We are a start-up that teaches people with an above-elbow amputation to steer a powered arm before their own is fitted.
We need a desk-mounted left prosthetic arm with a robotic hand for our first partner clinics.

1. We need 30 a year. The first five must be with clinics within four months.
2. Parts and assembly may cost €12,000 an arm. The maker is a small precision machine shop that buys in its plastic parts. There is money for four simple moulds at most, and one fitter builds each arm.
3. It clamps at the front edge of a 25 mm desk top, on a stand that rises no more than 500 mm above it, and weighs no more than 6.5 kg with that stand.
4. The elbow moves from straight to 135° at 80°/s. The wrist turns through full circles at 150°/s and bends 40° each way at 100°/s. The upper arm turns 90° each way by hand and stays put.
5. It lifts 1 kg in the palm. When stopped, it holds 3 kg without dropping.
6. The hand closes in 1 s, grips with 150 N, adapts to odd shapes, and keeps its grip without power. The thumb can work beside the index finger or opposite the fingers.
7. Users have two muscle signals only. Our electrode lead has a six-pole, size 00 push-pull plug for an M7 x 0.5 socket.
8. One button on the forearm stops every drive.
9. It is of adult size: elbow at most 95 mm wide, hand at most 95 mm across the knuckles without the thumb, and 205 mm from wrist joint to fingertip.
10. It runs for an hour's lesson on a charge, with no wires outside the arm except the electrode lead.
11. It is used indoors and wiped with a damp cloth. Nothing at the wrist or the thumb's base may pinch skin.

The designer's answer:

**What the arm has to carry**

I start at the palm. With an adult forearm and hand, a held object sits about 361 mm from the elbow axis. One kilogram there asks 3.54 Nm. If the whole arm's 1.6 kg acts at 200 mm, it adds 3.14 Nm, so lifting asks 6.7 Nm. Holding 3 kg asks 10.62 + 3.14 = 13.8 Nm.

A straight arm is longer than the elbow is high above the desk, so it must hang in front of the desk's edge. I put the elbow 387.5 mm up and the swivel axis 105 mm before the column. The opposed thumb, wide open, sweeps 96 mm from the forearm's axis, so at 58 mm the column would stop the wrist's full circle. The column is 6061 plate, 123 x 9.53 mm. With 1 kg held straight ahead its top moves about 1.5 mm; a 6 mm plate would move four times as much.

The column runs on down before the desk's edge and carries a forked jaw of 18 mm plate. A small screw clamp with its pad 20 mm behind the desk's edge would need about 950 N at 3 kg and 1,900 N at the elbow's 28 Nm peak, and its bar would stand in the hand's way. The jaw's two M10 screws press 55 mm behind the edge with 500 N each, which takes about 1 Nm on a hexagon key. So they hold 1,000 x 0.055 = 55 Nm. The elbow's peak asks 28 Nm and 85 N at 117.5 mm before the edge, or 38 Nm. Holding 3 kg asks 13.8 + 45 x 0.1175 = 19 Nm.

**An elbow no wider than a real one**

A screw actuator in the forearm is the cheap choice. Its crank must fit inside the elbow, at about 25 mm. Over 135° its lever falls to 25 x cos 67.5° = 9.6 mm, so 13.8 Nm becomes 1,440 N, and the actuator takes the battery's room. I put the drive on the axis instead: a flat 38 mm brushless motor and a size 14 strain wave gear of 100:1. The motor's 0.16 Nm gives 0.16 x 100 x 0.75 = 12 Nm, against 6.7 needed. The gear is rated for 10 Nm and for 14 on average. At 80°/s the motor turns at 1,333 rpm.

The gear can be driven backwards, so a spring-applied brake of 0.32 Nm sits on the motor shaft and holds 32 Nm at the joint. A wall with a lip seal keeps gear grease off the brake. One side plate takes the torque from the output hub, and the other carries the second pivot and the encoder's magnet. Across the caps this makes 82 mm. Housing, plates and chassis are milled or turned 7075; hub and shaft are stainless steel.

The yoke above hangs by a hollow stud. A disc spring presses it on a phenolic washer with 870 N. At 17 mm mean radius and a friction coefficient of about 0.3 that gives 4.5 Nm of drag, and the thrust washer adds about 1. A pin in a groove ends the swivel at 90° each way, so the electrode lead in the stud can't be twisted off.

**A wrist that turns and stays where it is**

Rotation needs about 1.0 Nm at full flexion, with 1 kg some 78 mm off the axis. A 22 mm gearmotor with a self-locking clutch drives a 16 to 54 tooth pair and gives 2 Nm. At its 3.4 Nm peak the teeth carry 252 N, which is about 310 MPa at the root, so both gears are 42CrMo4 alloy steel. The spindle's bearings stand 71 mm apart. A slip ring carries supply and data, so turning has no end.

Flexion needs about 1.2 Nm. A gearmotor across the joint would need its own brake and would fill the wrist. I put a 16 mm gearmotor inside the spindle, turning an M5 x 0.8 screw that works 10 mm from the pivot. That thread's 3.3° lead angle is well under its friction angle, so it locks. For 100°/s the nut must run at 17.5 mm/s in mid-travel, but at 29.7 mm/s at 40°. A 10:1 gearhead would give only 59°/s there, so I take one of 5.5:1, which gives 107°/s. With 1.2 Nm, 100°/s asks 9 W through screw and gearhead, out of 12 W. The motor gives 0.83 Nm without pause, and 0.83 / √0.4 = 1.3 Nm for 40% of the time. The screw holds without current, so the motor can rest between lifts.

The hard case comes from the elbow. At its 28 Nm peak it can press the palm down with 78 N, and 78 x 82 / 10 = 640 N reaches the screw. Two thrust bearings good for 830 N, one for each direction, take that, so the gearhead sees only torque.

**Five digits from two signals**

A motor for each digit would mean five gearheads and five drivers, with two signals to steer them. One motor on a rigid linkage would stop every finger when the first one touches. So one cord from one motor passes over two sliding carriages and ends in the thumb. Each carriage pulls a second cord that joins two fingertips. A digit stops at the object and the others go on.

The 9 mm drum winds 98 mm: four times the carriages' 20 mm stroke, and 18 mm for the thumb. That is 1,250°. At 1,250°/s the winding alone would take the whole second, so the motor is wound for 1,425°/s. Full grip then draws 4 A instead of 3.5, which is all that the hand may have, so the wrist can't flex at that moment. At 0.85 Nm peak the cord pulls 189 N, so a carriage pulley bears 380 N. On a 2 x 3 mm plain bush that is 63 MPa of the 140 allowed. A ball bearing of that size wouldn't carry it. The reducer locks itself, so the grip stays without current.

The palm frame is milled 7075 and holds motor, carriages and pulleys in one piece. The thumb's mount swivels to three settings, held by a sprung bolt. The main cord runs through the swivel's hollow pivot, so its pull doesn't turn the mount. The thumb's proximal is metal too, as its slim tang takes 50 N at the pad.

**What thirty a year allows**

A mould at €5,000 would put €167 on each of the first 30 arms, for every cover. There are some twenty covers, guards, shells and finger segments. All are PA12 sintered from powder, which needs no tool and allows snap pegs and cord channels; holes for pins are reamed afterwards in jigs. Only soft parts get moulds: two sizes of fingertip, and one silicone gaiter that covers wrist and thumb without a seam. That is three moulds. Motors, gear, brake, bearings, slip ring, switch and battery are bought.

**Wires, building and opening**

The battery hangs under the chassis and the arm board lies on top. The electrode lead goes down the stud and round the gear cover. Over 135° that winds on 20 mm x 2.36 rad = 47 mm, so a coiled length in the forearm gives it back. The hand's supply uses two pairs of slip ring ways at 2 A each, and both hand motors together are held to 4 A. The button cuts the power transistor and the brake's own line, so the brake closes even while a sinking arm feeds the supply.

The fitter builds fingers, hand, wrist and elbow as separate groups. The hand is pinned to the wrist before the gaiter and hand shells go on. The elbow is then closed between its side plates on the stand, and the forearm shells come last. Six screws open them again and bare battery, board and leads.

**Check against the brief**

- Volume and first five: not shown. Delivery times of the three moulds and the bought drives have to be asked for.
- Cost: not costed; parts and the fitter's hours have to be priced against €12,000. Sintered covers, one hand motor and bought drives serve it. Moulds: three of four, met in number, but the gaiter's needs a shaped mandrel and isn't a simple one. It may cost no more than two simple ones, which needs a quote.
- Height of the stand: met, 453 mm over the screw heads. The fingertips of a fully bent arm rise above 700 mm. Mass: not shown, as the estimated 6.1 kg is only 0.4 under the limit. The first arm must be weighed, and its base lightened if it is over.
- Elbow range and speed: met by calculation. Hard stops: missed, so its limits rest on the controller. Fixed stops just past both ends must catch it and bear the geared motor's blow. Their place beside the drive and their strength have to be worked out. That blow runs through the gear too, so its shock limit is to be checked.
- Wrist flexion: 40° each way, met. 100°/s: not shown. The 107°/s at 40° fall to 99 if they count on 12 V, as the pack gives 11.1, so the motor's winding has to be settled. The flexor's peak is 1.4 Nm, against 1.2 needed, so the motor's heat in repeated lifts is to be tested. Wrist rotation: 150°/s asks 25 x 84 x 54 / 16 = 7,090 rpm of the motor, which its maker must confirm at 11.1 V. Full circles: met with the hand straight. Even when the arm hangs straight, the opposed thumb, wide open, clears the column by 9 mm and its screw heads by 6. A hand bent toward the stand would hit it there, as its fingertips reach 185 x sin 40° = 119 mm from the axis. The controller senses neither the swivel nor the thumb's setting, so it must bar that corner for every position of both. Whether that is allowed has to be asked of the clinics; if not, the swivel must stand further out.
- Swivel: 90° each way, met up to about 118° at the elbow, missed above. Turned far to one side, a forearm bent further strikes the side of the top bracket, which widens toward the column. So the bracket needs a waist about 40 mm wide beside the swivel. A straight hand clears stand and desk at any height of the forearm. The swivel's drag is to be tested. Above about 21 Nm, as when the elbow presses the hand against something fixed at its peak, the swivel tips against its spring; whether washer and stud bear that has to be worked out.
- Lifting 1 kg: met by calculation at the elbow, with the gear's 10 Nm for 6.7, and in rotation, with 2 for 1.0. Flexion's 1.3 Nm for about 1.2 is too close: the hand's weight and the screw's friction have to be measured, and a stronger motor fitted if they ask more. Holding 3 kg: met at the elbow, where the brake has 32 Nm for 13.8, and by calculation at the desk, where the jaw has 55 Nm for 19. Wrist flexion holds too, as the screw locks and its bearings carry 290 N of 830. Rotation asks 2.5 Nm at the wrist, which is 2.5 x 16 / 54 = 0.74 Nm at the gearmotor's shaft. Whether its clutch holds that has to be asked of its maker.
- Desk clamp: met by calculation. Straight ahead the jaw holds 55 Nm, against 38 at the elbow's peak. With the arm turned to one side that peak asks 25 Nm about the base's corner, and the jaw holds 79. If its screws are loose the arm can fall, so both are checked with the key before each lesson.
- Closing: to be tested. At full drum speed it takes 1,250 / 1,425 = 0.88 s, but on the pack's 11.1 V the 12 V motor needs about 0.95 s. Whether it starts and stops in the other 0.05 s has to be worked out. The hand's 4 A allow no faster winding, so otherwise the slip ring must carry more. Grip of 150 N and odd shapes: to be tested. Holding without power: the reducer locks, but how far the loaded cords and knots creep is to be tested. Letting go without power: missed, as nobody can release the grip by hand. It can trap a finger even after the stop button, so the main cord needs a hand release. How that lets go under the cord's 189 N, and how a hand reaches it through shell or gaiter, has to be worked out.
- Thumb settings: met. From the opposed setting the thumb must be pushed back before it is swivelled.
- Plug: met, with six poles and M7 x 0.5. Signals: two inputs are there, but how they steer four drives has to be worked out. Force is judged from motor current, as there are no touch sensors.
- Stop button: met by circuit, as all four drives are fed through the transistor it cuts.
- Size: met, with 82 mm at the elbow, 86 mm at the knuckles and about 185 mm to the fingertip, of 95, 95 and 205 allowed.
- An hour's lesson: to be tested. The pack holds 14.4 Wh.
- Wires: met.
- Wiping and pinching: met at wrist and thumb. Finger joints and the forearm's vents are open and mustn't be soaked. The finger cords are knotted without an adjuster; 1.6 mm of spare carriage travel takes up about 3 mm of stretch.

**An arm that can overrun or hold a finger fast**

The model that follows has neither elbow stops nor a cord release, and its top bracket has no waist. All three must be in before an arm reaches a clinic.

design.py (build123d, millimetres) builds the pieces and their assembly, and ends with product, the parts list, where each made piece names the folder of its shop programs. Its other words: bodies: what moves as one, the first standing still; joins: how the copies of a body hold; joints: a tree, each at 0 in the pose drawn; stops: copies that meet at the end of a range; loops: pins that close a linkage; couples: gears, screws, belts and cables; springs: their two ends; cables: drawn only; order: each copy with the way it comes from, and how far; show: about six seconds of the product at work; stands: false if it is held, hung or bolted down; mounted: what a wall, door or bench holds; along: threaded on before the wire is fixed; slings: cloth or cord fast to two bodies; bends: pressed aside as the other moves; yearly: how many are made in a year; spec: the ratings, loads, sizes and flows of such a product; aside: pushed off its place meanwhile; drives: what moves each axis; tools: tool points with their payload; unit: two parts of one bought reducer or screw; tolerances: datums, sizes and fits that matter, by piece. Part 1 of 5:

FILE: design.py
"""Myoelectric left arm with a one-motor tendon hand, hung from its desk stand."""

import math
from bisect import bisect
from functools import cache
from itertools import accumulate

from build123d import *


# ---------------------------------------------------------------- stand (z up from the desk's top, the column's face at y = 0)
COLUMN_W, COLUMN_T, COLUMN_H = 123, 9.53, 450
COLUMN_SCREW_X = (-48.5, 0, 48.5)
FOOT_SCREW_Z = (5.5, 20)
HEAD_SCREW_Z = (428, 443)
SPOT_D, SPOT_Z, SPOT_DEPTH, COLUMN_CORNER = 20, 183, 0.4, 1
BASE_D, BASE_Y, BASE_T, BASE_CHAMFER = 186, 78, 24, 3
BRACKET_T, BRACKET_SIDE, LEG_T, LEG_H = 14, 31, 13, 15
SWIVEL_Y, ELBOW_Z = -105, 387.5  # so far out, the opposed thumb clears the column as the wrist turns
DESK_T, CLAMP_DROP = 25, 50  # the desk's top, and how far the clamp's screws hang under it
JAW_Z, JAW_T, JAW_L, JAW_ROOT, JAW_GAP = -39, 18, 70, 22, 28  # the jaw's upper face, thickness and length; where its two legs part, and half the gap between them
JAW_SCREW_Z, CLAMP_SCREW_X, CLAMP_SCREW_Y, CLAMP_SCREW_D = (-45,), (-45, 45), 55, 10

# ---------------------------------------------------------------- upper arm (x forward, z from the elbow's axis)
ADAPTER_D, ADAPTER_H, ADAPTER_Z = 64, 15, 33.5
ADAPTER_GROOVES, GROOVE_W, GROOVE_DEPTH = (5.2, 9.8), 1.3, 1
ADAPTER_SCREW_R = 21
ADAPTER_FLOOR, ADAPTER_CUP_D, ADAPTER_PILOT_D, PILOT_H = 3.5, 28, 32, 1.5
PILOT_RECESS = 3  # in the top bracket; its floor stays clear of the stud's shoulder as the friction washer wears
SWIVEL_RANGE, STOP_PIN_R, STOP_PIN_D, STOP_GROOVE = 90, 27.5, 4, 4
WASHER_T, WASHER_D, THRUST_T, THRUST_D, KEYED_T = 1, 49, 1, 26, 1.9
DISC_BORE, DISC_D, DISC_T, DISC_FITTED = 12.2, 25, 0.9, 1.08  # disc spring DIN 2093 B25, 1.6 high when free: 870 N, so about 6 Nm of friction
NUT_D, NUT_H = 21, 7.6  # self-locking shaft nut GUK M12 x 1
YOKE_D, YOKE_T, YOKE_HALF, YOKE_BEVEL, YOKE_BEVEL_X = 65, 5.3, 31, 15, 16
YOKE_TOP = ADAPTER_Z - WASHER_T
STUD_D, STUD_BORE, STUD_H, STUD_THREAD, STUD_FLATS = 12, 6.5, 18, 11, 10  # M12 x 1 with two flats
SOCKET_D, SOCKET_PITCH, SOCKET_L, SOCKET_FLANGE = 7, 0.5, 6, 1.2  # size 00 push-pull socket, M7 x 0.5
FLATS_FROM = WASHER_T + ADAPTER_FLOOR + THRUST_T / 2
NECK_D, NECK_H = 9.8, WASHER_T + ADAPTER_H + BRACKET_T - SOCKET_FLANGE  # the stud's neck carries that socket flush with the bracket's top
YOKE_SCREW_X, YOKE_DOWEL_X, YOKE_SCREW_Z = (-3, 3), (-7, 7), YOKE_TOP - YOKE_T / 2  # the dowels carry the elbow's torque, and their holes are reamed through both plates at assembly
LEAD_ANGLE = 115  # of the electrode lead's groove under the yoke plate
ELBOW_X = 3
SIDE_T, SIDE_R, SIDE_BACK, SIDE_FRONT = 4, 20.5, -12.6, 6.8
CAP_R, CAP_BACK, CAP_FRONT, CAP_TOP, CAP_T = 22, -13, 6.8, 34, 6
CAP_PEGS, PEG_D, PEG_BARB, PEG_RECESS, PEG_ROOT = ((-3, 19), (9.5, -13.2)), 4, 0.35, 1.3, 3.8

# ---------------------------------------------------------------- elbow drive, along its axis
# Strain wave gear CSG-14-100-2A, the long cup: 10 Nm rated at 2000 rpm, 14 on average, 36 at its peak.
DRUM_D, BOLT_R, STATOR_D = 50, 22, 38  # 50 outside, eight M3 on a circle of 44, pilots 38
HOUSING_FROM, HOUSING_TO, SPLINE_T, SPLINE_SEAT, CUP_L = -26, 2.5, 6, 2.1, 17.5
REGISTER_D, REGISTER_L = 48, 1  # the end cover's rim fits over the housing's end
COVER_END, GEAR_COVER_STEP, GEAR_BOSS_D, HUB_FACE = 30, 23, 38.4, HOUSING_TO + SPLINE_T + CUP_L
CUP_SCREW_R, CUP_BOSS_T, CUP_BORE = 8.5, 2.4, 11  # the flexspline's boss: six M4 on a circle of 17
HUB_SCREW_R, HUB_PILOT_D = 10, 10
PIVOT_BORE, PIVOT_D, PIVOT_W, PIVOT_SEAT = 25, 32, 4, 31.98  # bearing 6705, pressed in
ROTOR_BORE, ROTOR_D, ROTOR_W, ROTOR_SEAT = 6, 10, 3, 9.99  # bearing MR106, pressed in
NOSE_BORE, NOSE_D, NOSE_SEAT = 4, 8, 7.99  # bearing MR84, pressed into the output hub
IDLE_BORE, IDLE_D, IDLE_SEAT = 12, 18, 17.99  # bearing 6701, pressed into the idle plate
IDLE_BOSS_D, IDLE_BOSS_H, MAGNET_D, MAGNET_SEAT, MAGNET_H, MAGNET_AT = 20, 4, 6, 6.1, 3, PIVOT_W + 0.4
# A wall shuts the greased gear off from motor and brake. Its boss holds the rotor's near bearing, and behind that a lip seal G 7 x 11 x 2.
WALL_T, WALL_BOSS_D, SEAL_BORE, SEAL_D, SEAL_W, SEAL_STOP = 1, 13, 7, 11, 2, 0.6
SHIM_D, SHIM_T = 8, 0.3
ROTOR_BEARINGS = (HOUSING_TO - SHIM_T - ROTOR_W, HUB_FACE - 2)
SEAL_AT = ROTOR_BEARINGS[0] - SEAL_STOP - SEAL_W
GENERATOR_END, SHAFT_END = HOUSING_TO + 6.3, -20.8
CLIP_GROOVE, CLIP_D, CLIP_T = 5, 11, 0.7  # DIN 6799 5
STATOR_AT, STATOR_L, LEAD_SLOT = -11.8, 8, 5.2
# Slim spring-applied brake, 39 x 14, three screws on a circle of 33: its 0.32 Nm are 32 at the joint.
BRAKE_D, BRAKE_BORE, BRAKE_AT, BRAKE_L, BRAKE_SCREW_R, BRAKE_HUB_L, BRAKE_FLAT, WEB_AT = 39, 39.4, -28.8, 14, 16.5, 5.5, 3.05, -30.6
ENCODER_D, ENCODER_H, ENCODER_AT, RIBBON_W, RIBBON_DEPTH = 8, 3, -34.4, 5.2, 0.6  # its flat lead lies in a groove under the brake
LUG_X, LUG_Z, LUG_FROM = 48, (-20, -12), -18
SWITCH_ROOM = (33, 47, -9.5)  # lug and chassis are notched behind the main switch: x from, x to, y
LUG_SCREWS, LUG_DOWELS = ((29.5, -13.5), (29.5, -2), (37, -2), (44.5, -2)), ((29.5, -7.75), (40.6, -6.3))
COVER_SCREW_ANGLE, COVER_SCREW_Y = 225, (-15, -5)
ELBOW_RATIO = 100

# ---------------------------------------------------------------- forearm (x from the elbow's axis to the wrist)
FOREARM_L, FOREARM_DROOP, ELBOW_RANGE = 251.5, 21.3, 135
SHELL_WALL, SHELL_END = 2.2, 250.5
# Rows of a lofted body: x, y from, y to, z from, z to, fullness (2 is an ellipse).
FOREARM_ROWS = [(0, -33.5, 33.5, -37, 23, 2.9), (15, -35.7, 35.7, -40, 27, 2.9), (45, -37, 37, -41, 32, 2.7), (85, -36, 36, -39.5, 34.5, 2.4),
                (125, -33.5, 33.5, -36.5, 33.3, 2.2), (185, -30.7, 30.7, -32.3, 30.5, 2.05), (SHELL_END, -28.8, 28.8, -28.8, 28.8, 2)]
# The scoop in front of the elbow: x, height of its inner rim and of its outer rim
SCOOP = [(20, 5.4, 9), (31, 6, 15), (44, 8.3, 19), (60, 13.5, 23), (81, 21.8, 29), (96, 29.6, 34), (104, 36.6, 38)]
SCOOP_EDGE = [(72, -29.5), (90, -22), (96, -14), (98, -4), (96, 8), (90, 16), (79, 22), (62, 26)]  # x and y at which the rim's bevel ends, 1 mm thick
# The black cover leaves the drum on a tangent, sweeps down into the scoop and rises again with the forearm: x and z of its floor, which clears the yoke in full flexion,
# and how late it rises toward the rims
COVER_LEAVES, COVER_FLOOR = 45, [(25, 12.2, 3), (31, 6.7, 3), (38, 2.3, 2), (44, 0.9, 1.3), (52, 4.2, 1), (60, 9, 1), (81, 19, 1), (96, 27, 1), (104, 31.5, 1)]
COVER_BANDS = [(-32, 1), (-24, 0.7), (-13, 0.15), (0, 0), (12, 0.03), (21, 0.17), (27, 0.5), (31.5, 1)]  # y, how far the floor has risen to the rim
CHEEK_R, CHEEK_HEEL = 23.5, -25.5
VENT_X, VENT_ANGLE, VENT_D, SHELL_SEAT = (188, 205.5, 223, 240.5), 31, 4, 27.7
BUTTON_AT, BUTTON_Y, BUTTON_D, BEZEL_D, BEZEL_SEAT, BEZEL_SPIGOT = (39.5, -13), -34.6, 12, 22, 1.8, 3
SWITCH_THREAD, SWITCH_BODY, SWITCH_DEPTH, SWITCH_LUG_X = 10, 17, 22, 2.5  # behind its seat, the depth with its two solder lugs
COVER_T, COVER_Y, COVER_WRAP = 1.2, (-28.5, 30.5), 235
COVER_NOTCH = (100, 25)  # behind that angle and beyond that y it leaves the electrode lead its way
COVER_LEGS = ((-10, -3), (10, 17))
SEAM_GAP, LIP_W, LIP_T, LIP_X = 0.1, 2, 1, (35, 110, 232)  # the halves lap from the first x underneath, from the second on top
SHELL_SCREW_TURNS, SHELL_POST, SHELL_POST_T = (0, 134, 164, 284), (52.2, 17.8), 2.5
# Chassis, battery and arm board
CHASSIS_X, CHASSIS_Z, CHASSIS_HALF, RAIL_W = (25.6, 168.5), (-12, -4), 21, 6
POST_L, POST_TOP = 13, 9
PLATE_SCREWS = [(y, z) for y in (-18, 18) for z in (-7.5, 5)]
BATTERY_X, BATTERY_L, BATTERY_W, BATTERY_H, BATTERY_TOP = 58, 68, 30, 22, -5.5
CRADLE_T, CRADLE_FLANGE, CRADLE_SCREWS = 1.4, 2.5, [(x, y) for x in (53, 131) for y in (-10, 10)]
COIL_X, COIL_AXIS, COIL_R, COIL_TURNS = (80, 118), (22.3, -17.7), 4.8, 8  # the coiled length of the electrode lead
LEAD_CLIP_AT, LEAD_CLIP_BORE, CLIP_L = (132, 18, CHASSIS_Z[0]), 1.6, 4
ARM_BOARD_AT, ARM_BOARD_SIZE, ARM_BOARD_T = (113, 0, -1), (72, 44), 1.6
ARM_BOARD_HOLES = [(x, y) for x in (-32, 32) for y in (-18, 18)]
# The battery's plug lies flat and enters from behind; the slip ring's hangs under the board, clear of the rotator's motor.
ARM_PLUGS = {"battery": (-29.5, 6), "switch": (-32.5, -10), "elbow": (-6, -16.6), "brake": (-24.6, -17.6), "elbow sensors": (-17, 17.5), "electrodes": (0, 17.5),
             "encoder": (14, 17.5), "rotator": (16, -17.4), "slip ring": (31.5, 0), "home": (24.4, 17.5)}

# ---------------------------------------------------------------- wrist (x from the grey ring)
WRIST_ROLL, RING_D, RING_FRONT = 13, 53, 3
# Rotator and flexor
WRIST_BACK, PLATE_T, PLATE_D, WAIST_D = -79, 4, 50, 35
WRIST_BEARINGS = (-72, -1)
WRIST_SCREWS = [(y, z) for y in (-14.5, 14.5) for z in (-15.2, 15.2)]
WRIST_DOWELS = ((0, -21), (-22.3, -1.2))
MODULE, PINION_TEETH, WHEEL_TEETH, GEAR_W, GEAR_AT = 0.5, 16, 54, 6, WRIST_BACK + 1
PINION_W, BACKLASH = 5.5, 0.05
PINION_X = -MODULE * (PINION_TEETH + WHEEL_TEETH) / 2  # on a turned piece: the motor lies over the axis, above the arm board
WHEEL_SCREW_R, WHEEL_SEAT = 7.7, 2.7
MOTOR_SCREW_R, MOTOR_PILOT_D, SHAFT_D, SHAFT_FLAT = 8.5, 10, 4, 1.5  # 22 mm gearhead: M2 on a circle of 17
SHAFT_BUSH_D, SHAFT_BUSH_AT = 5.5, 1.3  # PTFE-lined bush 4 x 5.5 x 3, close behind the pinion
SLIP_RING_D, SLIP_ROTOR_D, SLEEVE_D, SLEEVE_L = 12.4, 7, 8.6, 4.3
HOME_X, HOME_D, HOME_R, HOME_MAGNET = -21.5, 4, (13.3, 19.3), (3, 1)
SPINDLE_FACE, SPINDLE_D, SPINDLE_BORE, SPINDLE_FLOOR = 8.6, 53, 21, WRIST_BEARINGS[0] + 5.5
FLANGE_SCREWS = [(y, z) for y in (-8, 8) for z in (-17, 17)]
FLEX_X, FLEX_Z, FLEX_POSE, FLEX_RANGE = 28, 8, 5, 40
SCREW_Z, SCREW_D, SCREW_LEAD, SCREW_END, SCREW_THREAD, BARREL_D = -2, 5, 0.8, 39, 25, 9  # M5, greased and self-locking, in a bronze barrel nut
FLEX_ARM = FLEX_Z - SCREW_Z
FLEX_BASE_D, FLEX_BASE_T, FLEX_SCREW_R, FLEX_SCREW_HOLE, SCREW_WAY = 44, 4, 6.5, 2.2, 5.6
FLEXOR_X, FLEXOR_STEPS, FLEXOR_SHAFT = 0, ((16, 18), (15.8, 36), (15, 8)), (3, 1, 7.5)  # its face; gearhead, motor and encoder; its shaft's diameter, flat and length
FLEXOR_L = sum(length for _, length in FLEXOR_STEPS)
# The lead screw's collar runs between two thrust bearings F5-10M (830 N), so the gearhead gives only torque. The elbow can press the palm down with 640 N on that screw.
RACE_D, RACE_H, COLLAR_D, COLLAR_T = 10, 4, 8.5, 1.5
RACE_BORE = SCREW_D - 0.01  # a shaft washer's bore lies under its size, and is a light press on the journal
KEY_RELIEF_D, KEY_RELIEF_Y = 1.22, 1  # where the cutter clears the corners of the screw's D-shaped bore
RACES_AT = (1, 1 + RACE_H + COLLAR_T)  # from the motor's face
LUG_IN, LUG_OUT, CHEEK_IN, CHEEK_OUT = 6.2, 11, 11.1, 15.1
TRUNNION_D, GUIDE_X, GUIDE_LOW = 3, (17.8, 38), -8  # the nut's guide in the yoke's cheeks
LUG_R, FLEX_STOP_D, FLEX_STOP_ARM = 4.5, 3, 7  # a tail on each lug meets a pin at the end of flexion
LEAD_WINDOW, GROMMET_T, CABLE_CLIP_Y, CABLE_CLIP_BORE = (-6.3, 6.3, 6.3, 9.9), 0.4, 4.3, 4.6  # the window passes the plugs of the hand's two leads, and is lined after them

# ---------------------------------------------------------------- hand (x to the fingers, y to the thumb, z out of the palm)
ROOM_ROWS = [(36, -28.6, 32.6, -23, 22.6, 2.3), (46, -31.4, 33, -21.5, 21, 2.6), (62, -34.6, 34, -20, 19.6, 3), (80, -37.2, 37.5, -19, 18.3, 3.3),
             (105, -41, 41.5, -18, 16.4, 3.6), (124, -41, 42, -16.6, 13.6, 3.9), (142, -39, 40, -15, 11, 4)]
HAND_WALL, PALM_PAD, SEAM_Z = 1.6, 1.8, -4
PALM_HEEL = [(42.6, -48), (42.8, -32.7), (43.8, -22.4), (47, -8.7), (53.5, 6), (60, 14.3), (66, 16.4), (79, 17.3), (99, 24.5), (114, 37.6), (125, 48)]
PALM_FRONT = [(134.5, 48), (134.5, 41.5), (131, 38.5, 3), (131, 11, 20), (124.5, -10, 12), (116, -18, 10), (105, -23.5, 4), (105, -37, 4), (111, -40.2), (116, -40.6), (116, -48)]
THENAR_CREASE = [(52, 21, 0.5), (58, 14.5, 0.45), (68, 9.5, 0.35), (88, 8.5, 0.22), (109, 15, 0.2), (122, 25, 0.34), (129, 36, 0.8)]  # x, y, slope of the facet
BACK_HEEL = [(42, -48), (43, -20), (46, 8), (54, 22), (66, 26), (88, 27.5), (106, 32), (117, 39.5), (125, 48)]
BACK_FRONT = [(134.5, 48), (134.5, 26), (137, 18), (137, 3), (129, -6), (129, -19), (111, -23), (110, -39.5), (116, -40.6), (116, -48)]
PALM_SCREWS, PALM_SEATS, SHELL_SEAT_T, SHELL_SINK_D = ((47, -24.5), (121, 34.3)), (8, 2.8), 4, 4.5
PALM_FEET = ((61.8, -27.4), (103.3, -27.4), (104.5, 17.4))  # they pass the grip's force to the rods' posts
BACK_SCREWS = ((60, 13), (100, -22.8), (124, 2))
GAITER_FROM, GAITER_TO, GAITER_T = 3.8, 130, 1.4
# Round the thumb the gaiter's edge laps into a channel of each shell. The channel's lip backs and squeezes the lap, and a bead on the lap lies in a groove behind it
GAITER_LAP, LAP_BEAD, LAP_SQUEEZE, CHANNEL_X, CHANNEL_T = 3.5, 1.5, 0.25, (50.5, 112), 1
ROOF = (62, 97, 8, 24)  # the palm shell's lip runs on over the index carriage, and keeps the gaiter off it: x from, x to, y from, y to
BEAD_X, BEAD_DEPTH = (5, 7), 0.7  # the bead inside the cuff, and its groove in the spindle
HEM_X = (46, 48)  # the bead inside its hem, which the shells shut into the groove of a ring on the fork
RING_LIP, RING_WINDOW, RING_GAP = 1.2, (13, 7.2), (-20.8, 4)  # that ring's lip; the window of the leads; y and z of its gap round the palm shell's boss
FOLD_PITCH, FOLD_FROM, FOLD_COUNT = 8, 10, 4
FOLD_DEPTHS = (1.3, 3, 4.6)  # at the sides, on the palm's side and at the back, where they give 10 and 19 mm for the wrist's stroke
GAITER_ROWS = [(-10, -27.7, 27.7, -27.7, 27.7, 2), (9, -27.7, 27.7, -27.7, 27.7, 2), (20, -27, 31.8, -26.2, 26.2, 2.1), *ROOM_ROWS]

FORK_X, FORK_TOP, FRAME_X, FRAME_Z = 45, 8, 49, (-11, 2.8)
FORK_PLATE = [(-28, -4), (-24, FRAME_Z[0], 2), (22, FRAME_Z[0], 2), (25.5, -6), (25.5, FORK_TOP, 3), (-28, FORK_TOP, 1.5)]
FORK_SCREWS, FORK_DOWELS = ((-21, -8), (-21, -1.5), (14.5, -8), (22, -3.6)), ((-24.5, -5), (13, -3))
MOTOR_Y, MOTOR_X, MOTOR_WALL, GEARHEAD_D, GEARHEAD_L, MOTOR_D, MOTOR_L = -5, 59, 3, 22, 18, 25, 39.5
CORD_D, CORD_Z, SHEAVE_R, SHEAVE_W, SHEAVE_GROOVE, SHEAVE_RIM = 0.8, 4.5, 3.75, 2.8, 1.3, 0.45
# A pulley bears up to 380 N, four times what a ball bearing of its size would. It runs on a PTFE-lined bush 2 x 3.5 x 3, at 63 of the 140 MPa allowed
AXLE_D, BUSH_D, BUSH_L, AXLE_DEPTH = 2, 3.5, 3, 6.5
BUSH_OVER = 0.03  # a wrapped bush has its press in its own outside: its seat is reamed to size (H7), and its axle is h6
AXLE_TOP, IDLER_COVER_T, KEEPER_D = CORD_Z + BUSH_L / 2 + 0.2, 1.2, 1.6
DRUM_R, DRUM_X, DRUM_L, DRUM_HUB, DRUM_ANCHOR, DRUM_HOLE_ANGLE = 4.5, 49.2, 6.5, 1.8, 50, 0
# A helical groove lays the cord in one layer, from x = 50.2 to 53.3. The corner's sheave takes it at the middle of that band, so it is led in within 4 degrees
HELIX_PITCH, HELIX_ROOT, HELIX_DEPTH, HELIX_TIP, HELIX_ANGLE = 0.9, 4.05, 0.35, 0.4, 60
DRUM_GUARD_BORE, DRUM_GUARD_D = 10.1, 12.6  # too close over the crests for the cord to cross one
CARRIAGE_Y = (MOTOR_Y - 22.4, MOTOR_Y + 22.4)
CARRIAGE_L, CARRIAGE_FRONT, CARRIAGE_STROKE, CARRIAGE_PITCH = 14, 101.2, 20, 9
CARRIAGE_TRAVEL, SPRING_CUP_D, SPRING_CUP = 21.6, 4.5, 7  # what the travel has over the stroke takes up 3 mm of stretch in a finger cord
ROD_D, ROD_X, ROD_L, ROD_OFFSET = 3, 61, 45, 5.5
POST_X, POST_Z = ((60, 63.5), (103, 106)), 12.6
BAY_FLOOR, BACK_FLOOR, BAY_OPEN = -4.5, -7.5, 70
BAY_END = CARRIAGE_FRONT - CARRIAGE_L - CARRIAGE_TRAVEL - 0.2
IDLERS = {"corner": (55.5, CARRIAGE_Y[0]), "cross in": (61, CARRIAGE_Y[0] + 2 * SHEAVE_R), "cross out": (61, CARRIAGE_Y[1] - 2 * SHEAVE_R),
          "ring turn": (114, -19.7), "ring lead": (122, -16.8), "index turn": (119.5, CARRIAGE_Y[1] + 2 * SHEAVE_R), "index lead": (126.8, 29.9)}
KEEPERS = {"ring turn": 335, "ring lead": 130, "index turn": 310}  # where a post of its cover keeps a slack cord on an idler; a boss of the shell does it for the fourth
IDLER_COVER_TOP, IDLER_SKIRT, IDLER_BEVEL, CORD_GATE = 8.8, 0.8, 1.2, 1.8  # the two idler covers carry the frame's edge up to the palm shell
HAND_BOARD_AT, HAND_BOARD_T = (91, 22.5, -9), 1
HAND_BOARD_OUTLINE = [(-25, 11), (27, 11), (27, -11), (-12, -11), (-25, -4)]
HAND_BOARD_HOLES = ((-21.8, 7.8), (21.8, -7.8))
HAND_PLUGS = {"bus": (-11.2, 7.2), "flexor": (2.4, 7.7), "grip": (17.5, 7.2)}  # side entry, toward the motor

# Fingers: knuckle x, y, angle in the palm's plane, spread from, to
FINGERS = {"index": (142.5, 31, -8.5, -1, 4), "middle": (144, 7.7, -4, -1, 1.5), "ring": (137, -13.2, 2, -2.5, 0.5), "little": (117.3, -33.2, -6, -4, 0.5)}
KNUCKLE_Z, FINGER_RANGE, FINGER_POSE, MIDDLE_POSE, DISTAL_SET = -3.5, 90, 7, 23, 7
LONG, SHORT = (33, 35.5, 7.5, 6.6, 0), (29, 32, 6.7, 5.6, 15)  # proximal length, distal length, half width, half width at the tip, and how far the finger curls in toward the thumb
MOUNT_W, BLADE_W, MOUNT_BACK, MOUNT_FRONT, MOUNT_Z, SPREAD_X, TONGUE_T = 7, 5, -9, 6.5, (-7, 10.5), -13.5, 4.9
PAD_T, PAD_GAP, PAD_L, PAD_Z, SHOULDER_D, SHOULDER_L, SHOULDER_THREAD = 1, 0.85, 7.6, 2.2, 4, 5, 4
SHOULDER_Z = MOUNT_Z[0] - (SHOULDER_L - TONGUE_T) / 2
FORK_W, HINGE_D, STOP_D, SLIDE_D, GUIDE_D, CHANNEL_D = 5.4, 2.5, 2, 2, 1.5, 2.2
# Each fork's cheeks end in a disc about its hinge. The distal's turn in a round seat of the proximal, and only beyond that seat are the two mitred.
KNUCKLE_R, MIDDLE_R, SEAT_GAP, MITRE, SHOULDER_X, SEGMENT_FULL = 8.6, 6.9, 0.3, 52, -8.8, 2.25
KNUCKLE_STOP, MIDDLE_STOP = (5.6, -25), (5, -22)  # stop pin: radius, angle when open
STOP_LIP = 7  # how far the proximal's tongue reaches past its hinge, to back the stop pin
# The closing cord's lever is 6 to 9.5 at the knuckle; at the middle joint it is 6 to 7 up to 60 degrees, and falls to 1.4 at the stop.
SLIDE_PIN, TONGUE_PIN, ANCHOR_PIN = (15.6, 8.8), (-6.6, 5.5), (15.5, 6)
KNUCKLE_HUB, MIDDLE_HUB = (2, -2.3), 2.7  # what the return cord lies on
# The return cord is anchored level with the knuckle's hub. Its lever there is short, so the knuckle closes before the middle joint however the hand is turned
MOUNT_PINS, EYE_ROOM = ((-6.5, 8.4), (-5, KNUCKLE_HUB[1])), 2.5  # slide pin, anchor of the return cord; room round that anchor for the cord's eye
GUIDE_PIN_X, GUIDE_PIN_Y, GUIDE_PIN_Z = (13.2, -11), 1.65, -3
CORD_WINDOW = (-9.8, -7.8, 1.1, 7)  # on a proximal's palm side, behind the middle joint: x from, x to, half width, floor
TIP_L, TIP_SOLID, TIP_WALL = 14, 3.2, 1.5
NAIL_L, NAIL_W, NAIL_DEPTH, NAIL_R, BACK_HOLE_X = 10.5, 10, 0.5, 14, 5.5  # the nail's bed on a tip; a pair of holes in the distal's back, behind the tip
RETURN_D, RETURN_WIRE, RETURN_FITTED, RETURN_Z, PLUNGER_T = 5, 0.45, 15.2, 0.8, 1.4
KNOT_D, KNOT_DEPTH = 2.6, 2.6
RETURN_STROKE, RETURN_TRAVEL = 8.4, 10  # in a fist, and with both joints at their stops

# Thumb (x along the hand, y outward from the swivel's axis)
THUMB_Y, THUMB_ANGLE, THUMB_SWIVEL, THUMB_RANGE = 34.5, 35, 60, (-45, 15)
THUMB_LUGS, THUMB_BARREL, PIVOT_PIN_D = ((71, 75.8), (103.2, 107.5)), (76, 103), 4
# The main cord leaves the thumb pulley on the swivel's axis, and runs through the rear pivot to a sheave in the mount, so it has no lever about that axis.
THUMB_PULLEY_R = (THUMB_Y - CARRIAGE_Y[1] - SHEAVE_R) / 2
THUMB_PULLEY_AT, THUMB_SHEAVE_AT, THUMB_ANCHOR = (59.7, THUMB_Y - THUMB_PULLEY_R), (93, SHEAVE_R), (104, 22)
# The main cord goes slack when the thumb is pushed shut, and a guard's skirt then keeps it in each fixed pulley: its place, its pitch radius, and the skirt's ends
GUARDS = {"corner": ((IDLERS["corner"], SHEAVE_R, 170, 280), (IDLERS["cross in"], SHEAVE_R, 170, 212)),
          "thumb": ((IDLERS["cross out"], SHEAVE_R, 115, 190), (THUMB_PULLEY_AT, THUMB_PULLEY_R, 80, 255))}
GUARD_GAP, SKIRT_T = 0.25, 1
# The swivel's bolt stands in one of three holes of a sector, and bears 6 Nm; its button is pressed through the gaiter
LATCH_R, LATCH_D, LATCH_L, LATCH_TIP_D, LATCH_TIP_L, LATCH_TRAVEL, LATCH_SPRING = 11, 5, 7, 4, 3, 3.5, 8.5
STEM_D, STEM_L, STEM_IN, LATCH_HEAD, SECTOR_R, LIMIT_R = 2, 9.3, 1.5, (6, 2), 14.5, 6.5
# In the first two holes a heel of the open thumb rests on the sector's rim, and the thumb lies along the index. In the third, opposed to the fingers, the heel is past the rim's end,
# and the thumb opens 45 degrees more for a wide grasp
HEEL_X, HEEL_GAP, SECTOR_END = 72, 0.2, 30.4
THUMB_AXIS, THUMB_STOP, THUMB_PIN_D, THUMB_HUB, THUMB_CHEEK, THUMB_FORK = (82, 18), (11, -30), 3, 6, 6, 7.2
# The proximal is metal, and its round tang runs on inside the distal to just behind the pad: 50 N there strain it with 50 MPa, and the nylon with 3
THUMB_JOINT, THUMB_CROTCH, TANG_D, TANG_L, TANG_PIN_X = (118, 31.8), 108, 7.5, 27, 23
TANG_BORE, THUMB_SEAT, THUMB_STEM = 5.4, -4, 6  # room and seat of the return spring in the tang, and its plunger's stem
# The return spring is matched to the fingers', which close between 3 and 7.1 N in the main cord. Opposed, and without the gaiter, the thumb leaves its stop at 4 N, and it comes into the index tip's way
# between 5.3 and 5.8 N, when the fingers are 55 to 70% shut; so the two tips meet.
THUMB_SPRING_D, THUMB_WIRE, THUMB_FITTED, THUMB_RETURN = 5, 0.7, 18.5, 0.11  # the last is that spring's stroke for a degree
# Stations of the gaiter's thumb: outer edge x, y, inner edge x, y, half width
THUMB_ROWS = [(10, 58, 0, 109, -1, 11), (18, 60, 12, 114.5, 8.5, 17), (26, 74, 26.5, 114, 13, 16.8), (34, 87.5, 36, 113.5, 17.3, 14.8),
              (42, 101, 38.8, 115, 22, 11), (50, 115, 39.5, 121.5, 23.6, 9.7), (58, 128, 38.8, 130, 24.6, 8.5), (66, 140, 40, 141, 25, 8.2),
              (73, 150, 37.2, 149.5, 26.3, 7), (79, 157, 37.3, 156, 28.8, 5.7), (82, 161, 36.4, 160.5, 30.6, 3.8), (83, 162, 35, 161.8, 32.1, 1.9)]
THUMB_FOLDS, THUMB_FOLD_DEPTH = (18, 42), (2.4, 2.2, 1.6)  # the first and the last crease; their depth on the outer edge, the sides and the web
# The ball of the thumb swells from the hand's skin and carries those folds: its centre, its half sizes, its fullness along and across the hand, and the width of its blend
THENAR_AT, THENAR_SIZE, THENAR_FULL, THENAR_BLEND = (83, -6, 0.5), (37, 21.5, 16.5), (2.4, 3.2), 8
# The gaiter is of silicone 10 Shore A, moulded as drawn, and grips only the thumb's tip; its four folds give 12 mm at the web and 15 at the back, for closing and swivel
THUMB_COVER_T = 1
THUMB_FIT = [(44, 0.5), (58, 0.5), (66, -0.42), (70, -0.42), (74, -0.1), (78, -0.1)]  # station, and the distal's room in it: a swell behind the nail stretches it by 6%
THUMB_NAIL_X, THUMB_NAIL_Y, THUMB_NAIL_W, THUMB_NAIL_R = 149, 36.9, 8, 8  # the nail's bed: its root, its crown, its width and its camber

STAND = Pos(0, 0, CLAMP_DROP + DESK_T)  # z = 0 lies at the end of the clamp's screw
UPPER = STAND * Pos(0, SWIVEL_Y, ELBOW_Z) * Rot(0, 0, -90)
ELBOW = UPPER * Pos(ELBOW_X, 0, 0)
FORE = ELBOW * Rot(0, FOREARM_DROOP, 0)
RING = FORE * Pos(FOREARM_L, 0, 0)
WRIST = RING * Rot(90 - WRIST_ROLL, 0, 0)
HAND = WRIST * Pos(FLEX_X, 0, FLEX_Z) * Rot(0, -FLEX_POSE, 0) * Pos(-FLEX_X, 0, -FLEX_Z)
THUMB_IN_HAND = Pos(0, THUMB_Y, CORD_Z) * Rot(THUMB_ANGLE, 0, 0)
THUMB = HAND * THUMB_IN_HAND
ALONG_X, ALONG_Y, BACK_X, BACK_Y, DOWN = Rot(0, 90, 0), Rot(-90, 0, 0), Rot(0, -90, 0), Rot(90, 0, 0), Rot(180, 0, 0)  # where a piece's z points
CLOSED = FINGER_POSE / FINGER_RANGE

# ---------------------------------------------------------------- features
ADD, CUT, KEEP = Mode.ADD, Mode.SUBTRACT, Mode.INTERSECT
X, Y, Z = Vector(1, 0, 0), Vector(0, 1, 0), Vector(0, 0, 1)
PITCH = {2: 0.4, 2.5: 0.45, 3: 0.5, 4: 0.7, 5: 0.8, 6: 1}
CLEAR = {2: 2.4, 2.5: 2.9, 3: 3.4, 4: 4.5, 5: 5.5, 6: 6.6}
RUN, SLIP, LEAD_IN = 0.03, 0.02, 0.3  # play of a running pin and of a pilot; chamfer of seats and spigots
PRESS, TIGHT = 0.02, 0.03  # grip of a dowel (m6) in metal; of an axle (h6) in metal, and of a knurled pin's plain part in nylon


def polar(r, angle):
    return r * math.cos(math.radians(angle)), r * math.sin(math.radians(angle))


def circle_of(r, count, start=0):
    return [polar(r, start + 360 * k / count) for k in range(count)]


def spaced(a, b, count):
    return [a + (b - a) * k / (count - 1) for k in range(count)]


def polygon(points, plane=Plane.XY):
    """A face through points (u, v). A third number rounds that corner, or chamfers it if negative."""
    edges, ends = [], []
    for before, here, after in zip(points[-1:] + points[:-1], points, points[1:] + points[:1]):
        p, size = Vector(here[:2]), here[2] if len(here) > 2 else 0
        a, b = (Vector(before[:2]) - p).normalized(), (Vector(after[:2]) - p).normalized()
        half = math.radians(a.get_angle(b)) / 2
        reach = size / math.tan(half) if size > 0 else -size
        ends.append((p + a * reach, p + b * reach))
        if size > 0:
            edges.append(Edge.make_three_point_arc(ends[-1][0], p + (a + b).normalized() * size * (1 / math.sin(half) - 1), ends[-1][1]))
        elif size < 0:
            edges.append(Edge.make_line(*ends[-1]))
    edges += [Edge.make_line(a[1], b[0]) for a, b in zip(ends, ends[1:] + ends[:1]) if (a[1] - b[0]).length > 1e-6]
    return plane * Face(Wire(edges))


def curved(spline, corners, plane=Plane.XY):
    """A face bounded by a spline, then by straight lines through corners (a third number rounds one)."""
    rest = [e for e in polygon([spline[-1], *corners, spline[0]]).edges() if (e @ 0.5 - (Vector(spline[0]) + Vector(spline[-1])) / 2).length > 1e-6]
    return plane * Face(Wire([Edge.make_spline([Vector(p) for p in spline]), *rest]))


def plan(points, z0, z1, mode=ADD):
    """An outline in x and y, from z0 to z1."""
    extrude(polygon(points, Plane.XY.offset(z0)), z1 - z0, dir=Z, mode=mode)


def side(points, y0, y1, mode=ADD):
    """An outline in x and z, from y0 to y1."""
    extrude(polygon(points, Plane.XZ.offset(-y0)), y1 - y0, dir=Y, mode=mode)


def end(points, x0, x1, mode=ADD):
    """An outline in y and z, from x0 to x1."""
    extrude(polygon(points, Plane.YZ.offset(x0)), x1 - x0, dir=X, mode=mode)


def rectangle(u0, u1, v0, v1, r=0):
    return [(u0, v0, r), (u1, v0, r), (u1, v1, r), (u0, v1, r)]


def slab(x0, x1, y0=-60, y1=60):
    return Solid.extrude(polygon(rectangle(x0, x1, y0, y1), Plane.XY.offset(-50)), Z * 100)


def turned(profile, mode=ADD):
    """A half section (r, z), revolved about z."""
    revolve(polygon(profile, Plane.XZ), Axis.Z, mode=mode)


def boss(at, way, d, length, mode=ADD):
    add(Solid.make_cylinder(d / 2, length, Plane(at, z_dir=way)), mode=mode)


def hole(at, way, d, depth):
    boss(at, way, d, depth, CUT)


def led_in(at, way, d, depth):
    """A bore with a lead-in."""
    hole(at, way, d, depth)
    add(Solid.make_cone(d / 2 + LEAD_IN, d / 2, LEAD_IN, Plane(at, z_dir=way)), mode=CUT)


def tapped(at, way, size, depth):
    """A blind thread, and its core hole three pitches deeper."""
    hole(at, way, size, depth)
    hole(at, way, size - PITCH[size], depth + 3 * PITCH[size])


def countersunk(at, way, size, depth):
    """For an ISO 10642 head, which lies flush."""
    hole(at, way, CLEAR[size], depth)
    add(Solid.make_cone(1.12 * size, CLEAR[size] / 2, 1.12 * size - CLEAR[size] / 2, Plane(at, z_dir=way)), mode=CUT)


def arc_slot(r, width, a0, a1, plane=Plane.XY):
    """The face that a pin of this width sweeps from angle a0 to a1."""
    mid, half = (a0 + a1) / 2, width / 2
    arcs = [Edge.make_three_point_arc(polar(s, a0), polar(s, mid), polar(s, a1)) for s in (r - half, r + half)]
    arcs += [Edge.make_three_point_arc(polar(r - half, a), Vector(polar(r, a)) + Vector(polar(half, a + turn)), polar(r + half, a)) for a, turn in ((a0, -90), (a1, 90))]
    return plane * Face(Wire(arcs))


def stop_notch(stop, sweep, half_width, plane, pin=STOP_D):
    """The open notch in a hinge's tongue, whose two ends meet the stop pin."""
    r, start = stop
    width = pin + 0.2
    a0, a1 = start + math.degrees(0.1 / r), start + sweep - math.degrees(0.1 / r)
    flank = [[tuple(Vector(polar(s, a)) + Vector(polar(width / 2, a + turn)))[:2] for s in (r, 20)] for a, turn in ((a0, -90), (a1, 90))]
    for face in (arc_slot(r, width, a0, a1, plane), polygon([*flank[0], polar(28, (a0 + a1) / 2), *flank[1][::-1], polar(r, a1), polar(r, (a0 + a1) / 2), polar(r, a0)], plane)):
        extrude(face, half_width, both=True, mode=CUT)


def gear_outline(teeth):
    """The face of a 20 degree involute gear, with a tooth on +x."""
    pitch = MODULE * teeth / 2
    base, root, tip = pitch * math.cos(math.radians(20)), pitch - 1.25 * MODULE, pitch + MODULE
    involute = lambda r: math.tan(a := math.acos(min(base / r, 1))) - a
    half = lambda r: math.degrees((math.pi * MODULE - BACKLASH * 2) / 4 / pitch + involute(pitch) - involute(r))
    radii, edges = spaced(max(base, root), tip, 3), []
    for at in (360 * k / teeth for k in range(teeth)):
        for way in (-1, 1):
            edges.append(Edge.make_three_point_arc(*[polar(r, at + way * half(r)) for r in radii]))
            if base > root:
                edges.append(Edge.make_line(polar(root, at + way * half(root)), polar(base, at + way * half(base))))
        edges.append(Edge.make_line(polar(tip, at - half(tip)), polar(tip, at + half(tip))))
        edges.append(Edge.make_line(polar(root, at + half(root)), polar(root, at + 360 / teeth - half(root))))
    return Face(Wire(edges))


# ---------------------------------------------------------------- lofted bodies
def section(x, y0, y1, z0, z1, n, shares=tuple(spaced(0, 1, 11)), swell=lambda p: p):
    """The outline across x: an ellipse at n = 2, fuller above that. Each half passes through points at these shares of its length, which swell may move."""
    y, z, half, edges = (y0 + y1) / 2, (z0 + z1) / 2, (y1 - y0) / 2, []
    for high in (z1 - z, z0 - z):
        turns = spaced(0, math.pi, 201)
        fine = [Vector(x, y + half * math.copysign(abs(math.cos(t)) ** (2 / n), math.cos(t)), z + high * abs(round(math.sin(t), 9)) ** (2 / n)) for t in turns]
        run = [0, *accumulate((b - a).length for a, b in zip(fine, fine[1:]))]
        spots = [(bisect(run, s) - 1, s) for s in (share * run[-1] for share in shares[1:-1])]
        points = [fine[0], *(fine[i] + (fine[i + 1] - fine[i]) * ((s - run[i]) / (run[i + 1] - run[i])) for i, s in spots), fine[-1]]
        ways = [(swell(p + Z * 0.01) - swell(p)) * math.copysign(100 * run[-1], way * high) for p, way in ((fine[0], 1), (fine[-1], -1))]
        edges.append(Edge.make_spline([swell(p) for p in points], ways, parameters=list(shares), scale=False))
    return Wire(edges)


def between(rows, x):
    """The row at x, on curves that pass through the given rows and never overshoot them."""
    steps = [b[0] - a[0] for a, b in zip(rows, rows[1:])]
    rates = [[(v - u) / h for u, v in zip(a, b)] for a, b, h in zip(rows, rows[1:], steps)]
    slopes = [rates[0], *([2 * p * q / (p + q) if p * q > 0 else 0 for p, q in zip(a, b)] for a, b in zip(rates, rates[1:])), rates[-1]]
    k = min(max(bisect([r[0] for r in rows], x) - 1, 0), len(steps) - 1)
    t, h = (x - rows[k][0]) / steps[k], steps[k]
    return [(1 + 2 * t) * (1 - t) ** 2 * a + t * (1 - t) ** 2 * h * p + t * t * (3 - 2 * t) * b + t * t * (t - 1) * h * q for a, b, p, q in zip(rows[k], rows[k + 1], slopes[k], slopes[k + 1])]


def inset(row, wall):
    x, y0, y1, z0, z1, n = row
    return x, y0 + wall, y1 - wall, z0 + wall, z1 - wall, n


def body(rows, wall=0.0, start=None, stop=None, count=12):
    """A smooth solid through rows, less wall all round."""
    places = spaced(rows[0][0] if start is None else start, rows[-1][0] if stop is None else stop, count)
    return Solid.make_loft([section(*inset(between(rows, x), wall)) for x in places])


def height(rows, x, y, way=1):
    """Where a body's upper (1) or lower (-1) face lies over x, y."""
    _, y0, y1, z0, z1, n = between(rows, x)
    return (z0 + z1) / 2 + way * (z1 - z0) / 2 * max(1 - abs((2 * y - y0 - y1) / (y1 - y0)) ** n, 0) ** (1 / n)


# ================================================================ stand
@cache
def make_base():
    with BuildPart() as part:
        turned([(0, 0), (BASE_D / 2, 0), (BASE_D / 2, BASE_T, -BASE_CHAMFER), (0, BASE_T)])
        flat = COLUMN_T - BASE_Y
        plan(rectangle(-BASE_D, BASE_D, -BASE_D, flat), 0, BASE_T, CUT)
        for x in COLUMN_SCREW_X:
            for z in FOOT_SCREW_Z:
                tapped((x, flat, z), Y, 5, 12)
    return part.part


@cache
def make_column():
    with BuildPart() as part:
        side(rectangle(-COLUMN_W / 2, COLUMN_W / 2, JAW_Z - JAW_T, COLUMN_H, COLUMN_CORNER), 0, COLUMN_T)
        hole((0, 0, SPOT_Z), Y, SPOT_D, SPOT_DEPTH)
        for x in COLUMN_SCREW_X:
            for z in JAW_SCREW_Z + FOOT_SCREW_Z + HEAD_SCREW_Z:
                hole((x, 0, z), Y, CLEAR[5], COLUMN_T)
    return part.part


@cache
def make_top_bracket():
    half, nose = COLUMN_W / 2, ADAPTER_D / 2
    with BuildPart() as part:
        waist = polar(nose, 188)
        plan([(-half, 0), (-half, -BRACKET_SIDE), (waist[0], SWIVEL_Y + waist[1]), (-waist[0], SWIVEL_Y + waist[1]), (half, -BRACKET_SIDE), (half, 0)], 0, BRACKET_T)
        boss((0, SWIVEL_Y, 0), Z, ADAPTER_D, BRACKET_T)
        fillet([e for e in part.edges().filter_by(Axis.Z) if abs(e.center().Y - SWIVEL_Y - waist[1]) < 0.01], 6)
        plan(rectangle(-half, half, -LEG_T, 0), -LEG_H, 0)
        hole((0, SWIVEL_Y, 0), Z, ADAPTER_PILOT_D, PILOT_RECESS)
        hole((0, SWIVEL_Y, 0), Z, NECK_D + 1.2, BRACKET_T)  # for the stud's neck
        for x in (-ADAPTER_SCREW_R, ADAPTER_SCREW_R):
            hole((x, SWIVEL_Y, 0), Z, CLEAR[6], BRACKET_T)
        for x in COLUMN_SCREW_X:
            upper, lower = (z - COLUMN_H + BRACKET_T for z in HEAD_SCREW_Z[::-1])
            tapped((x, 0, upper), -Y, 5, 12)
            tapped((x, 0, lower), -Y, 5, 8)
    return part.part


@cache
def make_clamp_jaw():
    """A fork under the desk: z = 0 on its upper face, y = 0 on the column."""
    half = COLUMN_W / 2
    with BuildPart() as part:
        plan([(-half, 0), (half, 0), (half, JAW_L, 8), (JAW_GAP, JAW_L, 5), (JAW_GAP, JAW_ROOT, 5), (-JAW_GAP, JAW_ROOT, 5), (-JAW_GAP, JAW_L, 5), (-half, JAW_L, 8)], -JAW_T, 0)
        for x in CLAMP_SCREW_X:
            hole((x, CLAMP_SCREW_Y, 0), -Z, CLAMP_SCREW_D, JAW_T)
        for x in COLUMN_SCREW_X:
            for z in JAW_SCREW_Z:
                tapped((x, 0, z - JAW_Z), Y, 5, 12)
    return part.part


@cache
def make_clamp_screw():
    """Its pad lies under the desk's top at z = 0, and a key turns it from below."""
    r = CLAMP_SCREW_D / 2
    with BuildPart() as part:
        turned([(0, -CLAMP_DROP), (r, -CLAMP_DROP, -0.8), (r, -9), (15, -4), (15, 0, -0.5), (0, 0)])
        with BuildSketch(Plane.XY.offset(-CLAMP_DROP)):
            RegularPolygon(2.5, 6, major_radius=False)
        extrude(amount=4, mode=CUT)
    return part.part

# ================================================================ upper arm
@cache
def make_adapter():
    r, cup = ADAPTER_D / 2, ADAPTER_CUP_D / 2
    pilot, bore = (ADAPTER_PILOT_D - SLIP) / 2, STUD_D / 2 + RUN
    with BuildPart() as part:
        grooves = [p for z in ADAPTER_GROOVES for p in ((r, z), (r - GROOVE_DEPTH, z), (r - GROOVE_DEPTH, z + GROOVE_W), (r, z + GROOVE_W))]
        turned([(bore, 0, -LEAD_IN), (r, 0, -0.5), *grooves, (r, ADAPTER_H, -0.5), (pilot, ADAPTER_H), (pilot, ADAPTER_H + PILOT_H, -LEAD_IN),
                (cup, ADAPTER_H + PILOT_H, -LEAD_IN), (cup, ADAPTER_FLOOR), (bore, ADAPTER_FLOOR)])
        for y in (-ADAPTER_SCREW_R, ADAPTER_SCREW_R):
            hole((0, y, 0), Z, 6, ADAPTER_H)
        spare = math.degrees(0.2 / STOP_PIN_R)
        extrude(arc_slot(STOP_PIN_R, STOP_PIN_D + 0.4, 180 - SWIVEL_RANGE + spare, 180 + SWIVEL_RANGE - spare), STOP_GROOVE, dir=Z, mode=CUT)
    return part.part


@cache
def make_friction_washer():
    with BuildPart() as part:
        turned(rectangle(STUD_D / 2 + 0.2, WASHER_D / 2, 0, WASHER_T))
    return part.part


@cache
def make_keyed_washer():
    """It turns with the stud's flats, so that the swivel's drag never reaches the nut."""
    with BuildPart() as part:
        with BuildSketch() as bore:
            Circle(STUD_D / 2 + 0.1)
            Rectangle(THRUST_D, STUD_FLATS + 0.2, mode=KEEP)
        boss((0, 0, 0), Z, THRUST_D, KEYED_T)
        extrude(bore.sketch, KEYED_T, mode=CUT)
    return part.part


@cache
def make_yoke_plate():
    r, stud, neck, bore = YOKE_D / 2, STUD_D / 2, NECK_D / 2, STUD_BORE / 2
    with BuildPart() as part:
        turned([(bore, -YOKE_T), (r, -YOKE_T), (r, 0), (stud, 0), (stud, STUD_H, -0.6), (neck, STUD_H), (neck, NECK_H, -LEAD_IN), (bore, NECK_H)])
        hole((0, 0, NECK_H), -Z, SOCKET_D, SOCKET_L + 1)
        side([(YOKE_BEVEL_X, -YOKE_T), (YOKE_BEVEL_X + 20, -YOKE_T), (YOKE_BEVEL_X + 20, -YOKE_T + 20 * math.tan(math.radians(YOKE_BEVEL)))], -r, r, CUT)
        groove = polygon([(0, -1.7, 1.69), (r + 1, -1.7), (r + 1, 1.7), (0, 1.7, 1.69)], Plane.XY.offset(-YOKE_T).rotated((0, 0, LEAD_ANGLE)))
        extrude(groove, 2, dir=Z, mode=CUT)
        hole((-STOP_PIN_R, 0, 0), -Z, STOP_PIN_D - PRESS, YOKE_T)
        for way in (-1, 1):
            plan(rectangle(-r, r, way * YOKE_HALF, way * YOKE_D), -YOKE_T, 0, CUT)
            plan(rectangle(-stud, stud, way * STUD_FLATS / 2, way * STUD_D), FLATS_FROM, STUD_H, CUT)
            for x in YOKE_SCREW_X:
                tapped((x, way * YOKE_HALF, -YOKE_T / 2), Y * -way, 3, 7)
            for x in YOKE_DOWEL_X:
                hole((x, way * YOKE_HALF, -YOKE_T / 2), Y * -way, 3 - PRESS, 7)
    return part.part


SPLINE_SCREWS, CUP_SCREWS, HUB_SCREWS = circle_of(BOLT_R, 8, 22.5), circle_of(CUP_SCREW_R, 6), circle_of(HUB_SCREW_R, 6, 30)
END_SCREWS, BRAKE_SCREWS = circle_of(BOLT_R, 4, 45), circle_of(BRAKE_SCREW_R, 3, 60)


def cheek_outline(r, back, front, top, plane=Plane.XY):
    """A disc about the elbow's axis, cut flat behind, with a neck that rises to the yoke."""
    neck, blend, heel = math.sqrt((r + 3) ** 2 - (front + 3) ** 2), 3, 9
    centre, foot = Vector(front + blend, neck), Vector(back + heel, -math.sqrt((r - heel) ** 2 - (back + heel) ** 2))
    a, b = centre.normalized() * r, foot.normalized() * r
    edges = [Edge.make_line((back, foot.Y), (back, top)), Edge.make_line((back, top), (front, top)), Edge.make_line((front, top), (front, neck)),
             Edge.make_tangent_arc((front, neck), (0, -1), a), Edge.make_three_point_arc(a, (r, 0), b), Edge.make_tangent_arc((back, foot.Y), (0, -1), b)]
    return plane * Face(Wire(edges))


def side_plate(inside, way):
    """What both plates have; inside: the face toward the drive, which is recessed for the barbs of the cap's pegs."""
    extrude(cheek_outline(SIDE_R, SIDE_BACK, SIDE_FRONT, YOKE_TOP), SIDE_T, dir=Z)
    for x in YOKE_DOWEL_X:
        led_in((x - ELBOW_X, YOKE_SCREW_Z, 0), Z, 3, SIDE_T)
        led_in((x - ELBOW_X, YOKE_SCREW_Z, SIDE_T), -Z, 3, SIDE_T)
    for x in YOKE_SCREW_X:
        hole((x - ELBOW_X, YOKE_SCREW_Z, 0), Z, CLEAR[3], SIDE_T)
    for x, y in CAP_PEGS:
        hole((x, y, 0), Z, PEG_D, SIDE_T)
        hole((x, y, inside), way, 5, PEG_RECESS)


@cache
def make_side_plate():
    """The output hub is screwed to it."""
    with BuildPart() as part:
        side_plate(SIDE_T, -Z)
        led_in((0, 0, SIDE_T), -Z, HUB_PILOT_D, SIDE_T)
        for x, y in HUB_SCREWS:
            hole((x, y, 0), Z, CLEAR[3], SIDE_T)
    return part.part


@cache
def make_idle_plate():
    """It holds the elbow's second bearing, and in its boss the encoder's magnet"""
    with BuildPart() as part:
        side_plate(0, Z)
        boss((0, 0, SIDE_T), Z, IDLE_BOSS_D, IDLE_BOSS_H)
        led_in((0, 0, 0), Z, IDLE_SEAT, PIVOT_W)
        hole((0, 0, 0), Z, IDLE_D - 1.6, MAGNET_AT)
        hole((0, 0, MAGNET_AT), Z, MAGNET_SEAT, MAGNET_H)
    return part.part


@cache
def snap_peg():
    """Two springy legs, whose barbs have a ramp each way."""
    r, catch = PEG_D / 2, PEG_RECESS - SIDE_T
    with BuildPart() as part:
        turned([(0, PEG_ROOT), (r - 0.1, PEG_ROOT), (r - 0.1, catch + 0.1), (r + PEG_BARB, catch - PEG_BARB), (r - 0.2, 0.1 - SIDE_T), (0, 0.1 - SIDE_T)])
        plan(rectangle(-PEG_D, PEG_D, -1.3, 1.3), -SIDE_T, PEG_ROOT, KEEP)
        plan(rectangle(-0.6, 0.6, -PEG_D, PEG_D), -SIDE_T, PEG_ROOT - 0.2, CUT)
    return part.part


@cache
def cap():
    with BuildPart() as part:
        crown = [(0, 0), (2.2, 0.25), (4, 1.2), (5.3, 2.9), (CAP_T, 5)]
        loft([cheek_outline(CAP_R - less, CAP_BACK + less * 0.7, CAP_FRONT - less * 0.6, CAP_TOP - less * 0.1, Plane.XY.offset(z)) for z, less in crown])
        for x in YOKE_SCREW_X:
            hole((x - ELBOW_X, YOKE_SCREW_Z, 0), Z, 6.4, 1.9)
        for turn, (x, y) in zip((0, 90), CAP_PEGS):
            hole((x, y, 0), Z, 5.4, PEG_ROOT)
            add(Pos(x, y) * Rot(0, 0, turn) * snap_peg())
    return part.part


@cache
def make_inner_cap():
    with BuildPart() as part:
        add(cap())
        hole((0, 0, 0), Z, IDLE_BOSS_D + 0.6, IDLE_BOSS_H + 0.3)
    return part.part


@cache
def make_outer_cap():
    with BuildPart() as part:
        add(cap().mirror(Plane.XY))
        for x, y in HUB_SCREWS:
            hole((x, y, 0), -Z, 6, 3.3)
    return part.part


# ================================================================ elbow drive (z along the elbow's axis, y down in the forearm)
@cache
def make_elbow_housing():
    r, stator, brake, hub, lip = DRUM_D / 2, STATOR_D / 2, BRAKE_BORE / 2, WALL_BOSS_D / 2, ROTOR_D / 2 - 0.6
    near, step, wall, mouth, shoulder = ROTOR_BEARINGS[0], HOUSING_FROM + REGISTER_L, HOUSING_TO - SPLINE_SEAT, BRAKE_AT + BRAKE_L + 0.5, STATOR_AT + STATOR_L
    with BuildPart() as part:
        boss((0, 0, step), Z, DRUM_D, HOUSING_TO - step)
        plan([(10, -LUG_Z[1]), (LUG_X, -LUG_Z[1]), (LUG_X, -LUG_Z[0], 2), (10, -LUG_Z[0])], LUG_FROM, HOUSING_TO)
        fillet([e for e in part.edges().filter_by(Axis.Z) if abs(math.hypot(e.center().X, e.center().Y) - r) < 0.01 and e.center().Y > 5], 3.3)
        plan(rectangle(SWITCH_ROOM[0], LUG_X, 0, r), LUG_FROM, SWITCH_ROOM[2], CUT)
        boss((0, 0, HOUSING_FROM), Z, REGISTER_D - RUN, REGISTER_L)
        turned([(0, HOUSING_FROM), (brake + LEAD_IN, HOUSING_FROM), (brake, HOUSING_FROM + LEAD_IN), (brake, mouth), (stator, mouth, -LEAD_IN), (stator, shoulder),
                (stator - 1, shoulder), (stator - 1, wall - WALL_T), (hub, wall - WALL_T), (hub, SEAL_AT), (0, SEAL_AT)], CUT)  # room of brake and motor
        turned([(0, HOUSING_TO), (stator + LEAD_IN, HOUSING_TO), (stator, HOUSING_TO - LEAD_IN), (stator, wall), (hub, wall), (hub, near + ROTOR_W), (0, near + ROTOR_W)], CUT)  # the gear's side
        led_in((0, 0, SEAL_AT), Z, SEAL_D, SEAL_W)
        led_in((0, 0, near + ROTOR_W), -Z, ROTOR_SEAT, ROTOR_W)
        hole((0, 0, SEAL_AT), Z, 2 * lip, SEAL_W + SEAL_STOP)
        plan(rectangle(stator - 1, DRUM_D, -LEAD_SLOT / 2, LEAD_SLOT / 2), HOUSING_FROM, STATOR_AT, CUT)  # way of the leads
        for x, y in SPLINE_SCREWS:
            tapped((x, y, HOUSING_TO), -Z, 3, 5.5)
        for x, y in END_SCREWS:
            tapped((x, y, HOUSING_FROM), Z, 2, 6)
        for places, d in ((LUG_SCREWS, CLEAR[4]), (LUG_DOWELS, 3 + SLIP)):
            for x, z in places:
                hole((x, -LUG_Z[0], z), -Y, d, LUG_Z[1] - LUG_Z[0])
        out = Vector(polar(1, -COVER_SCREW_ANGLE))
        for z in COVER_SCREW_Y:
            hole(out * r + Z * z, -out, 2.5, 6.6)
    return part.part
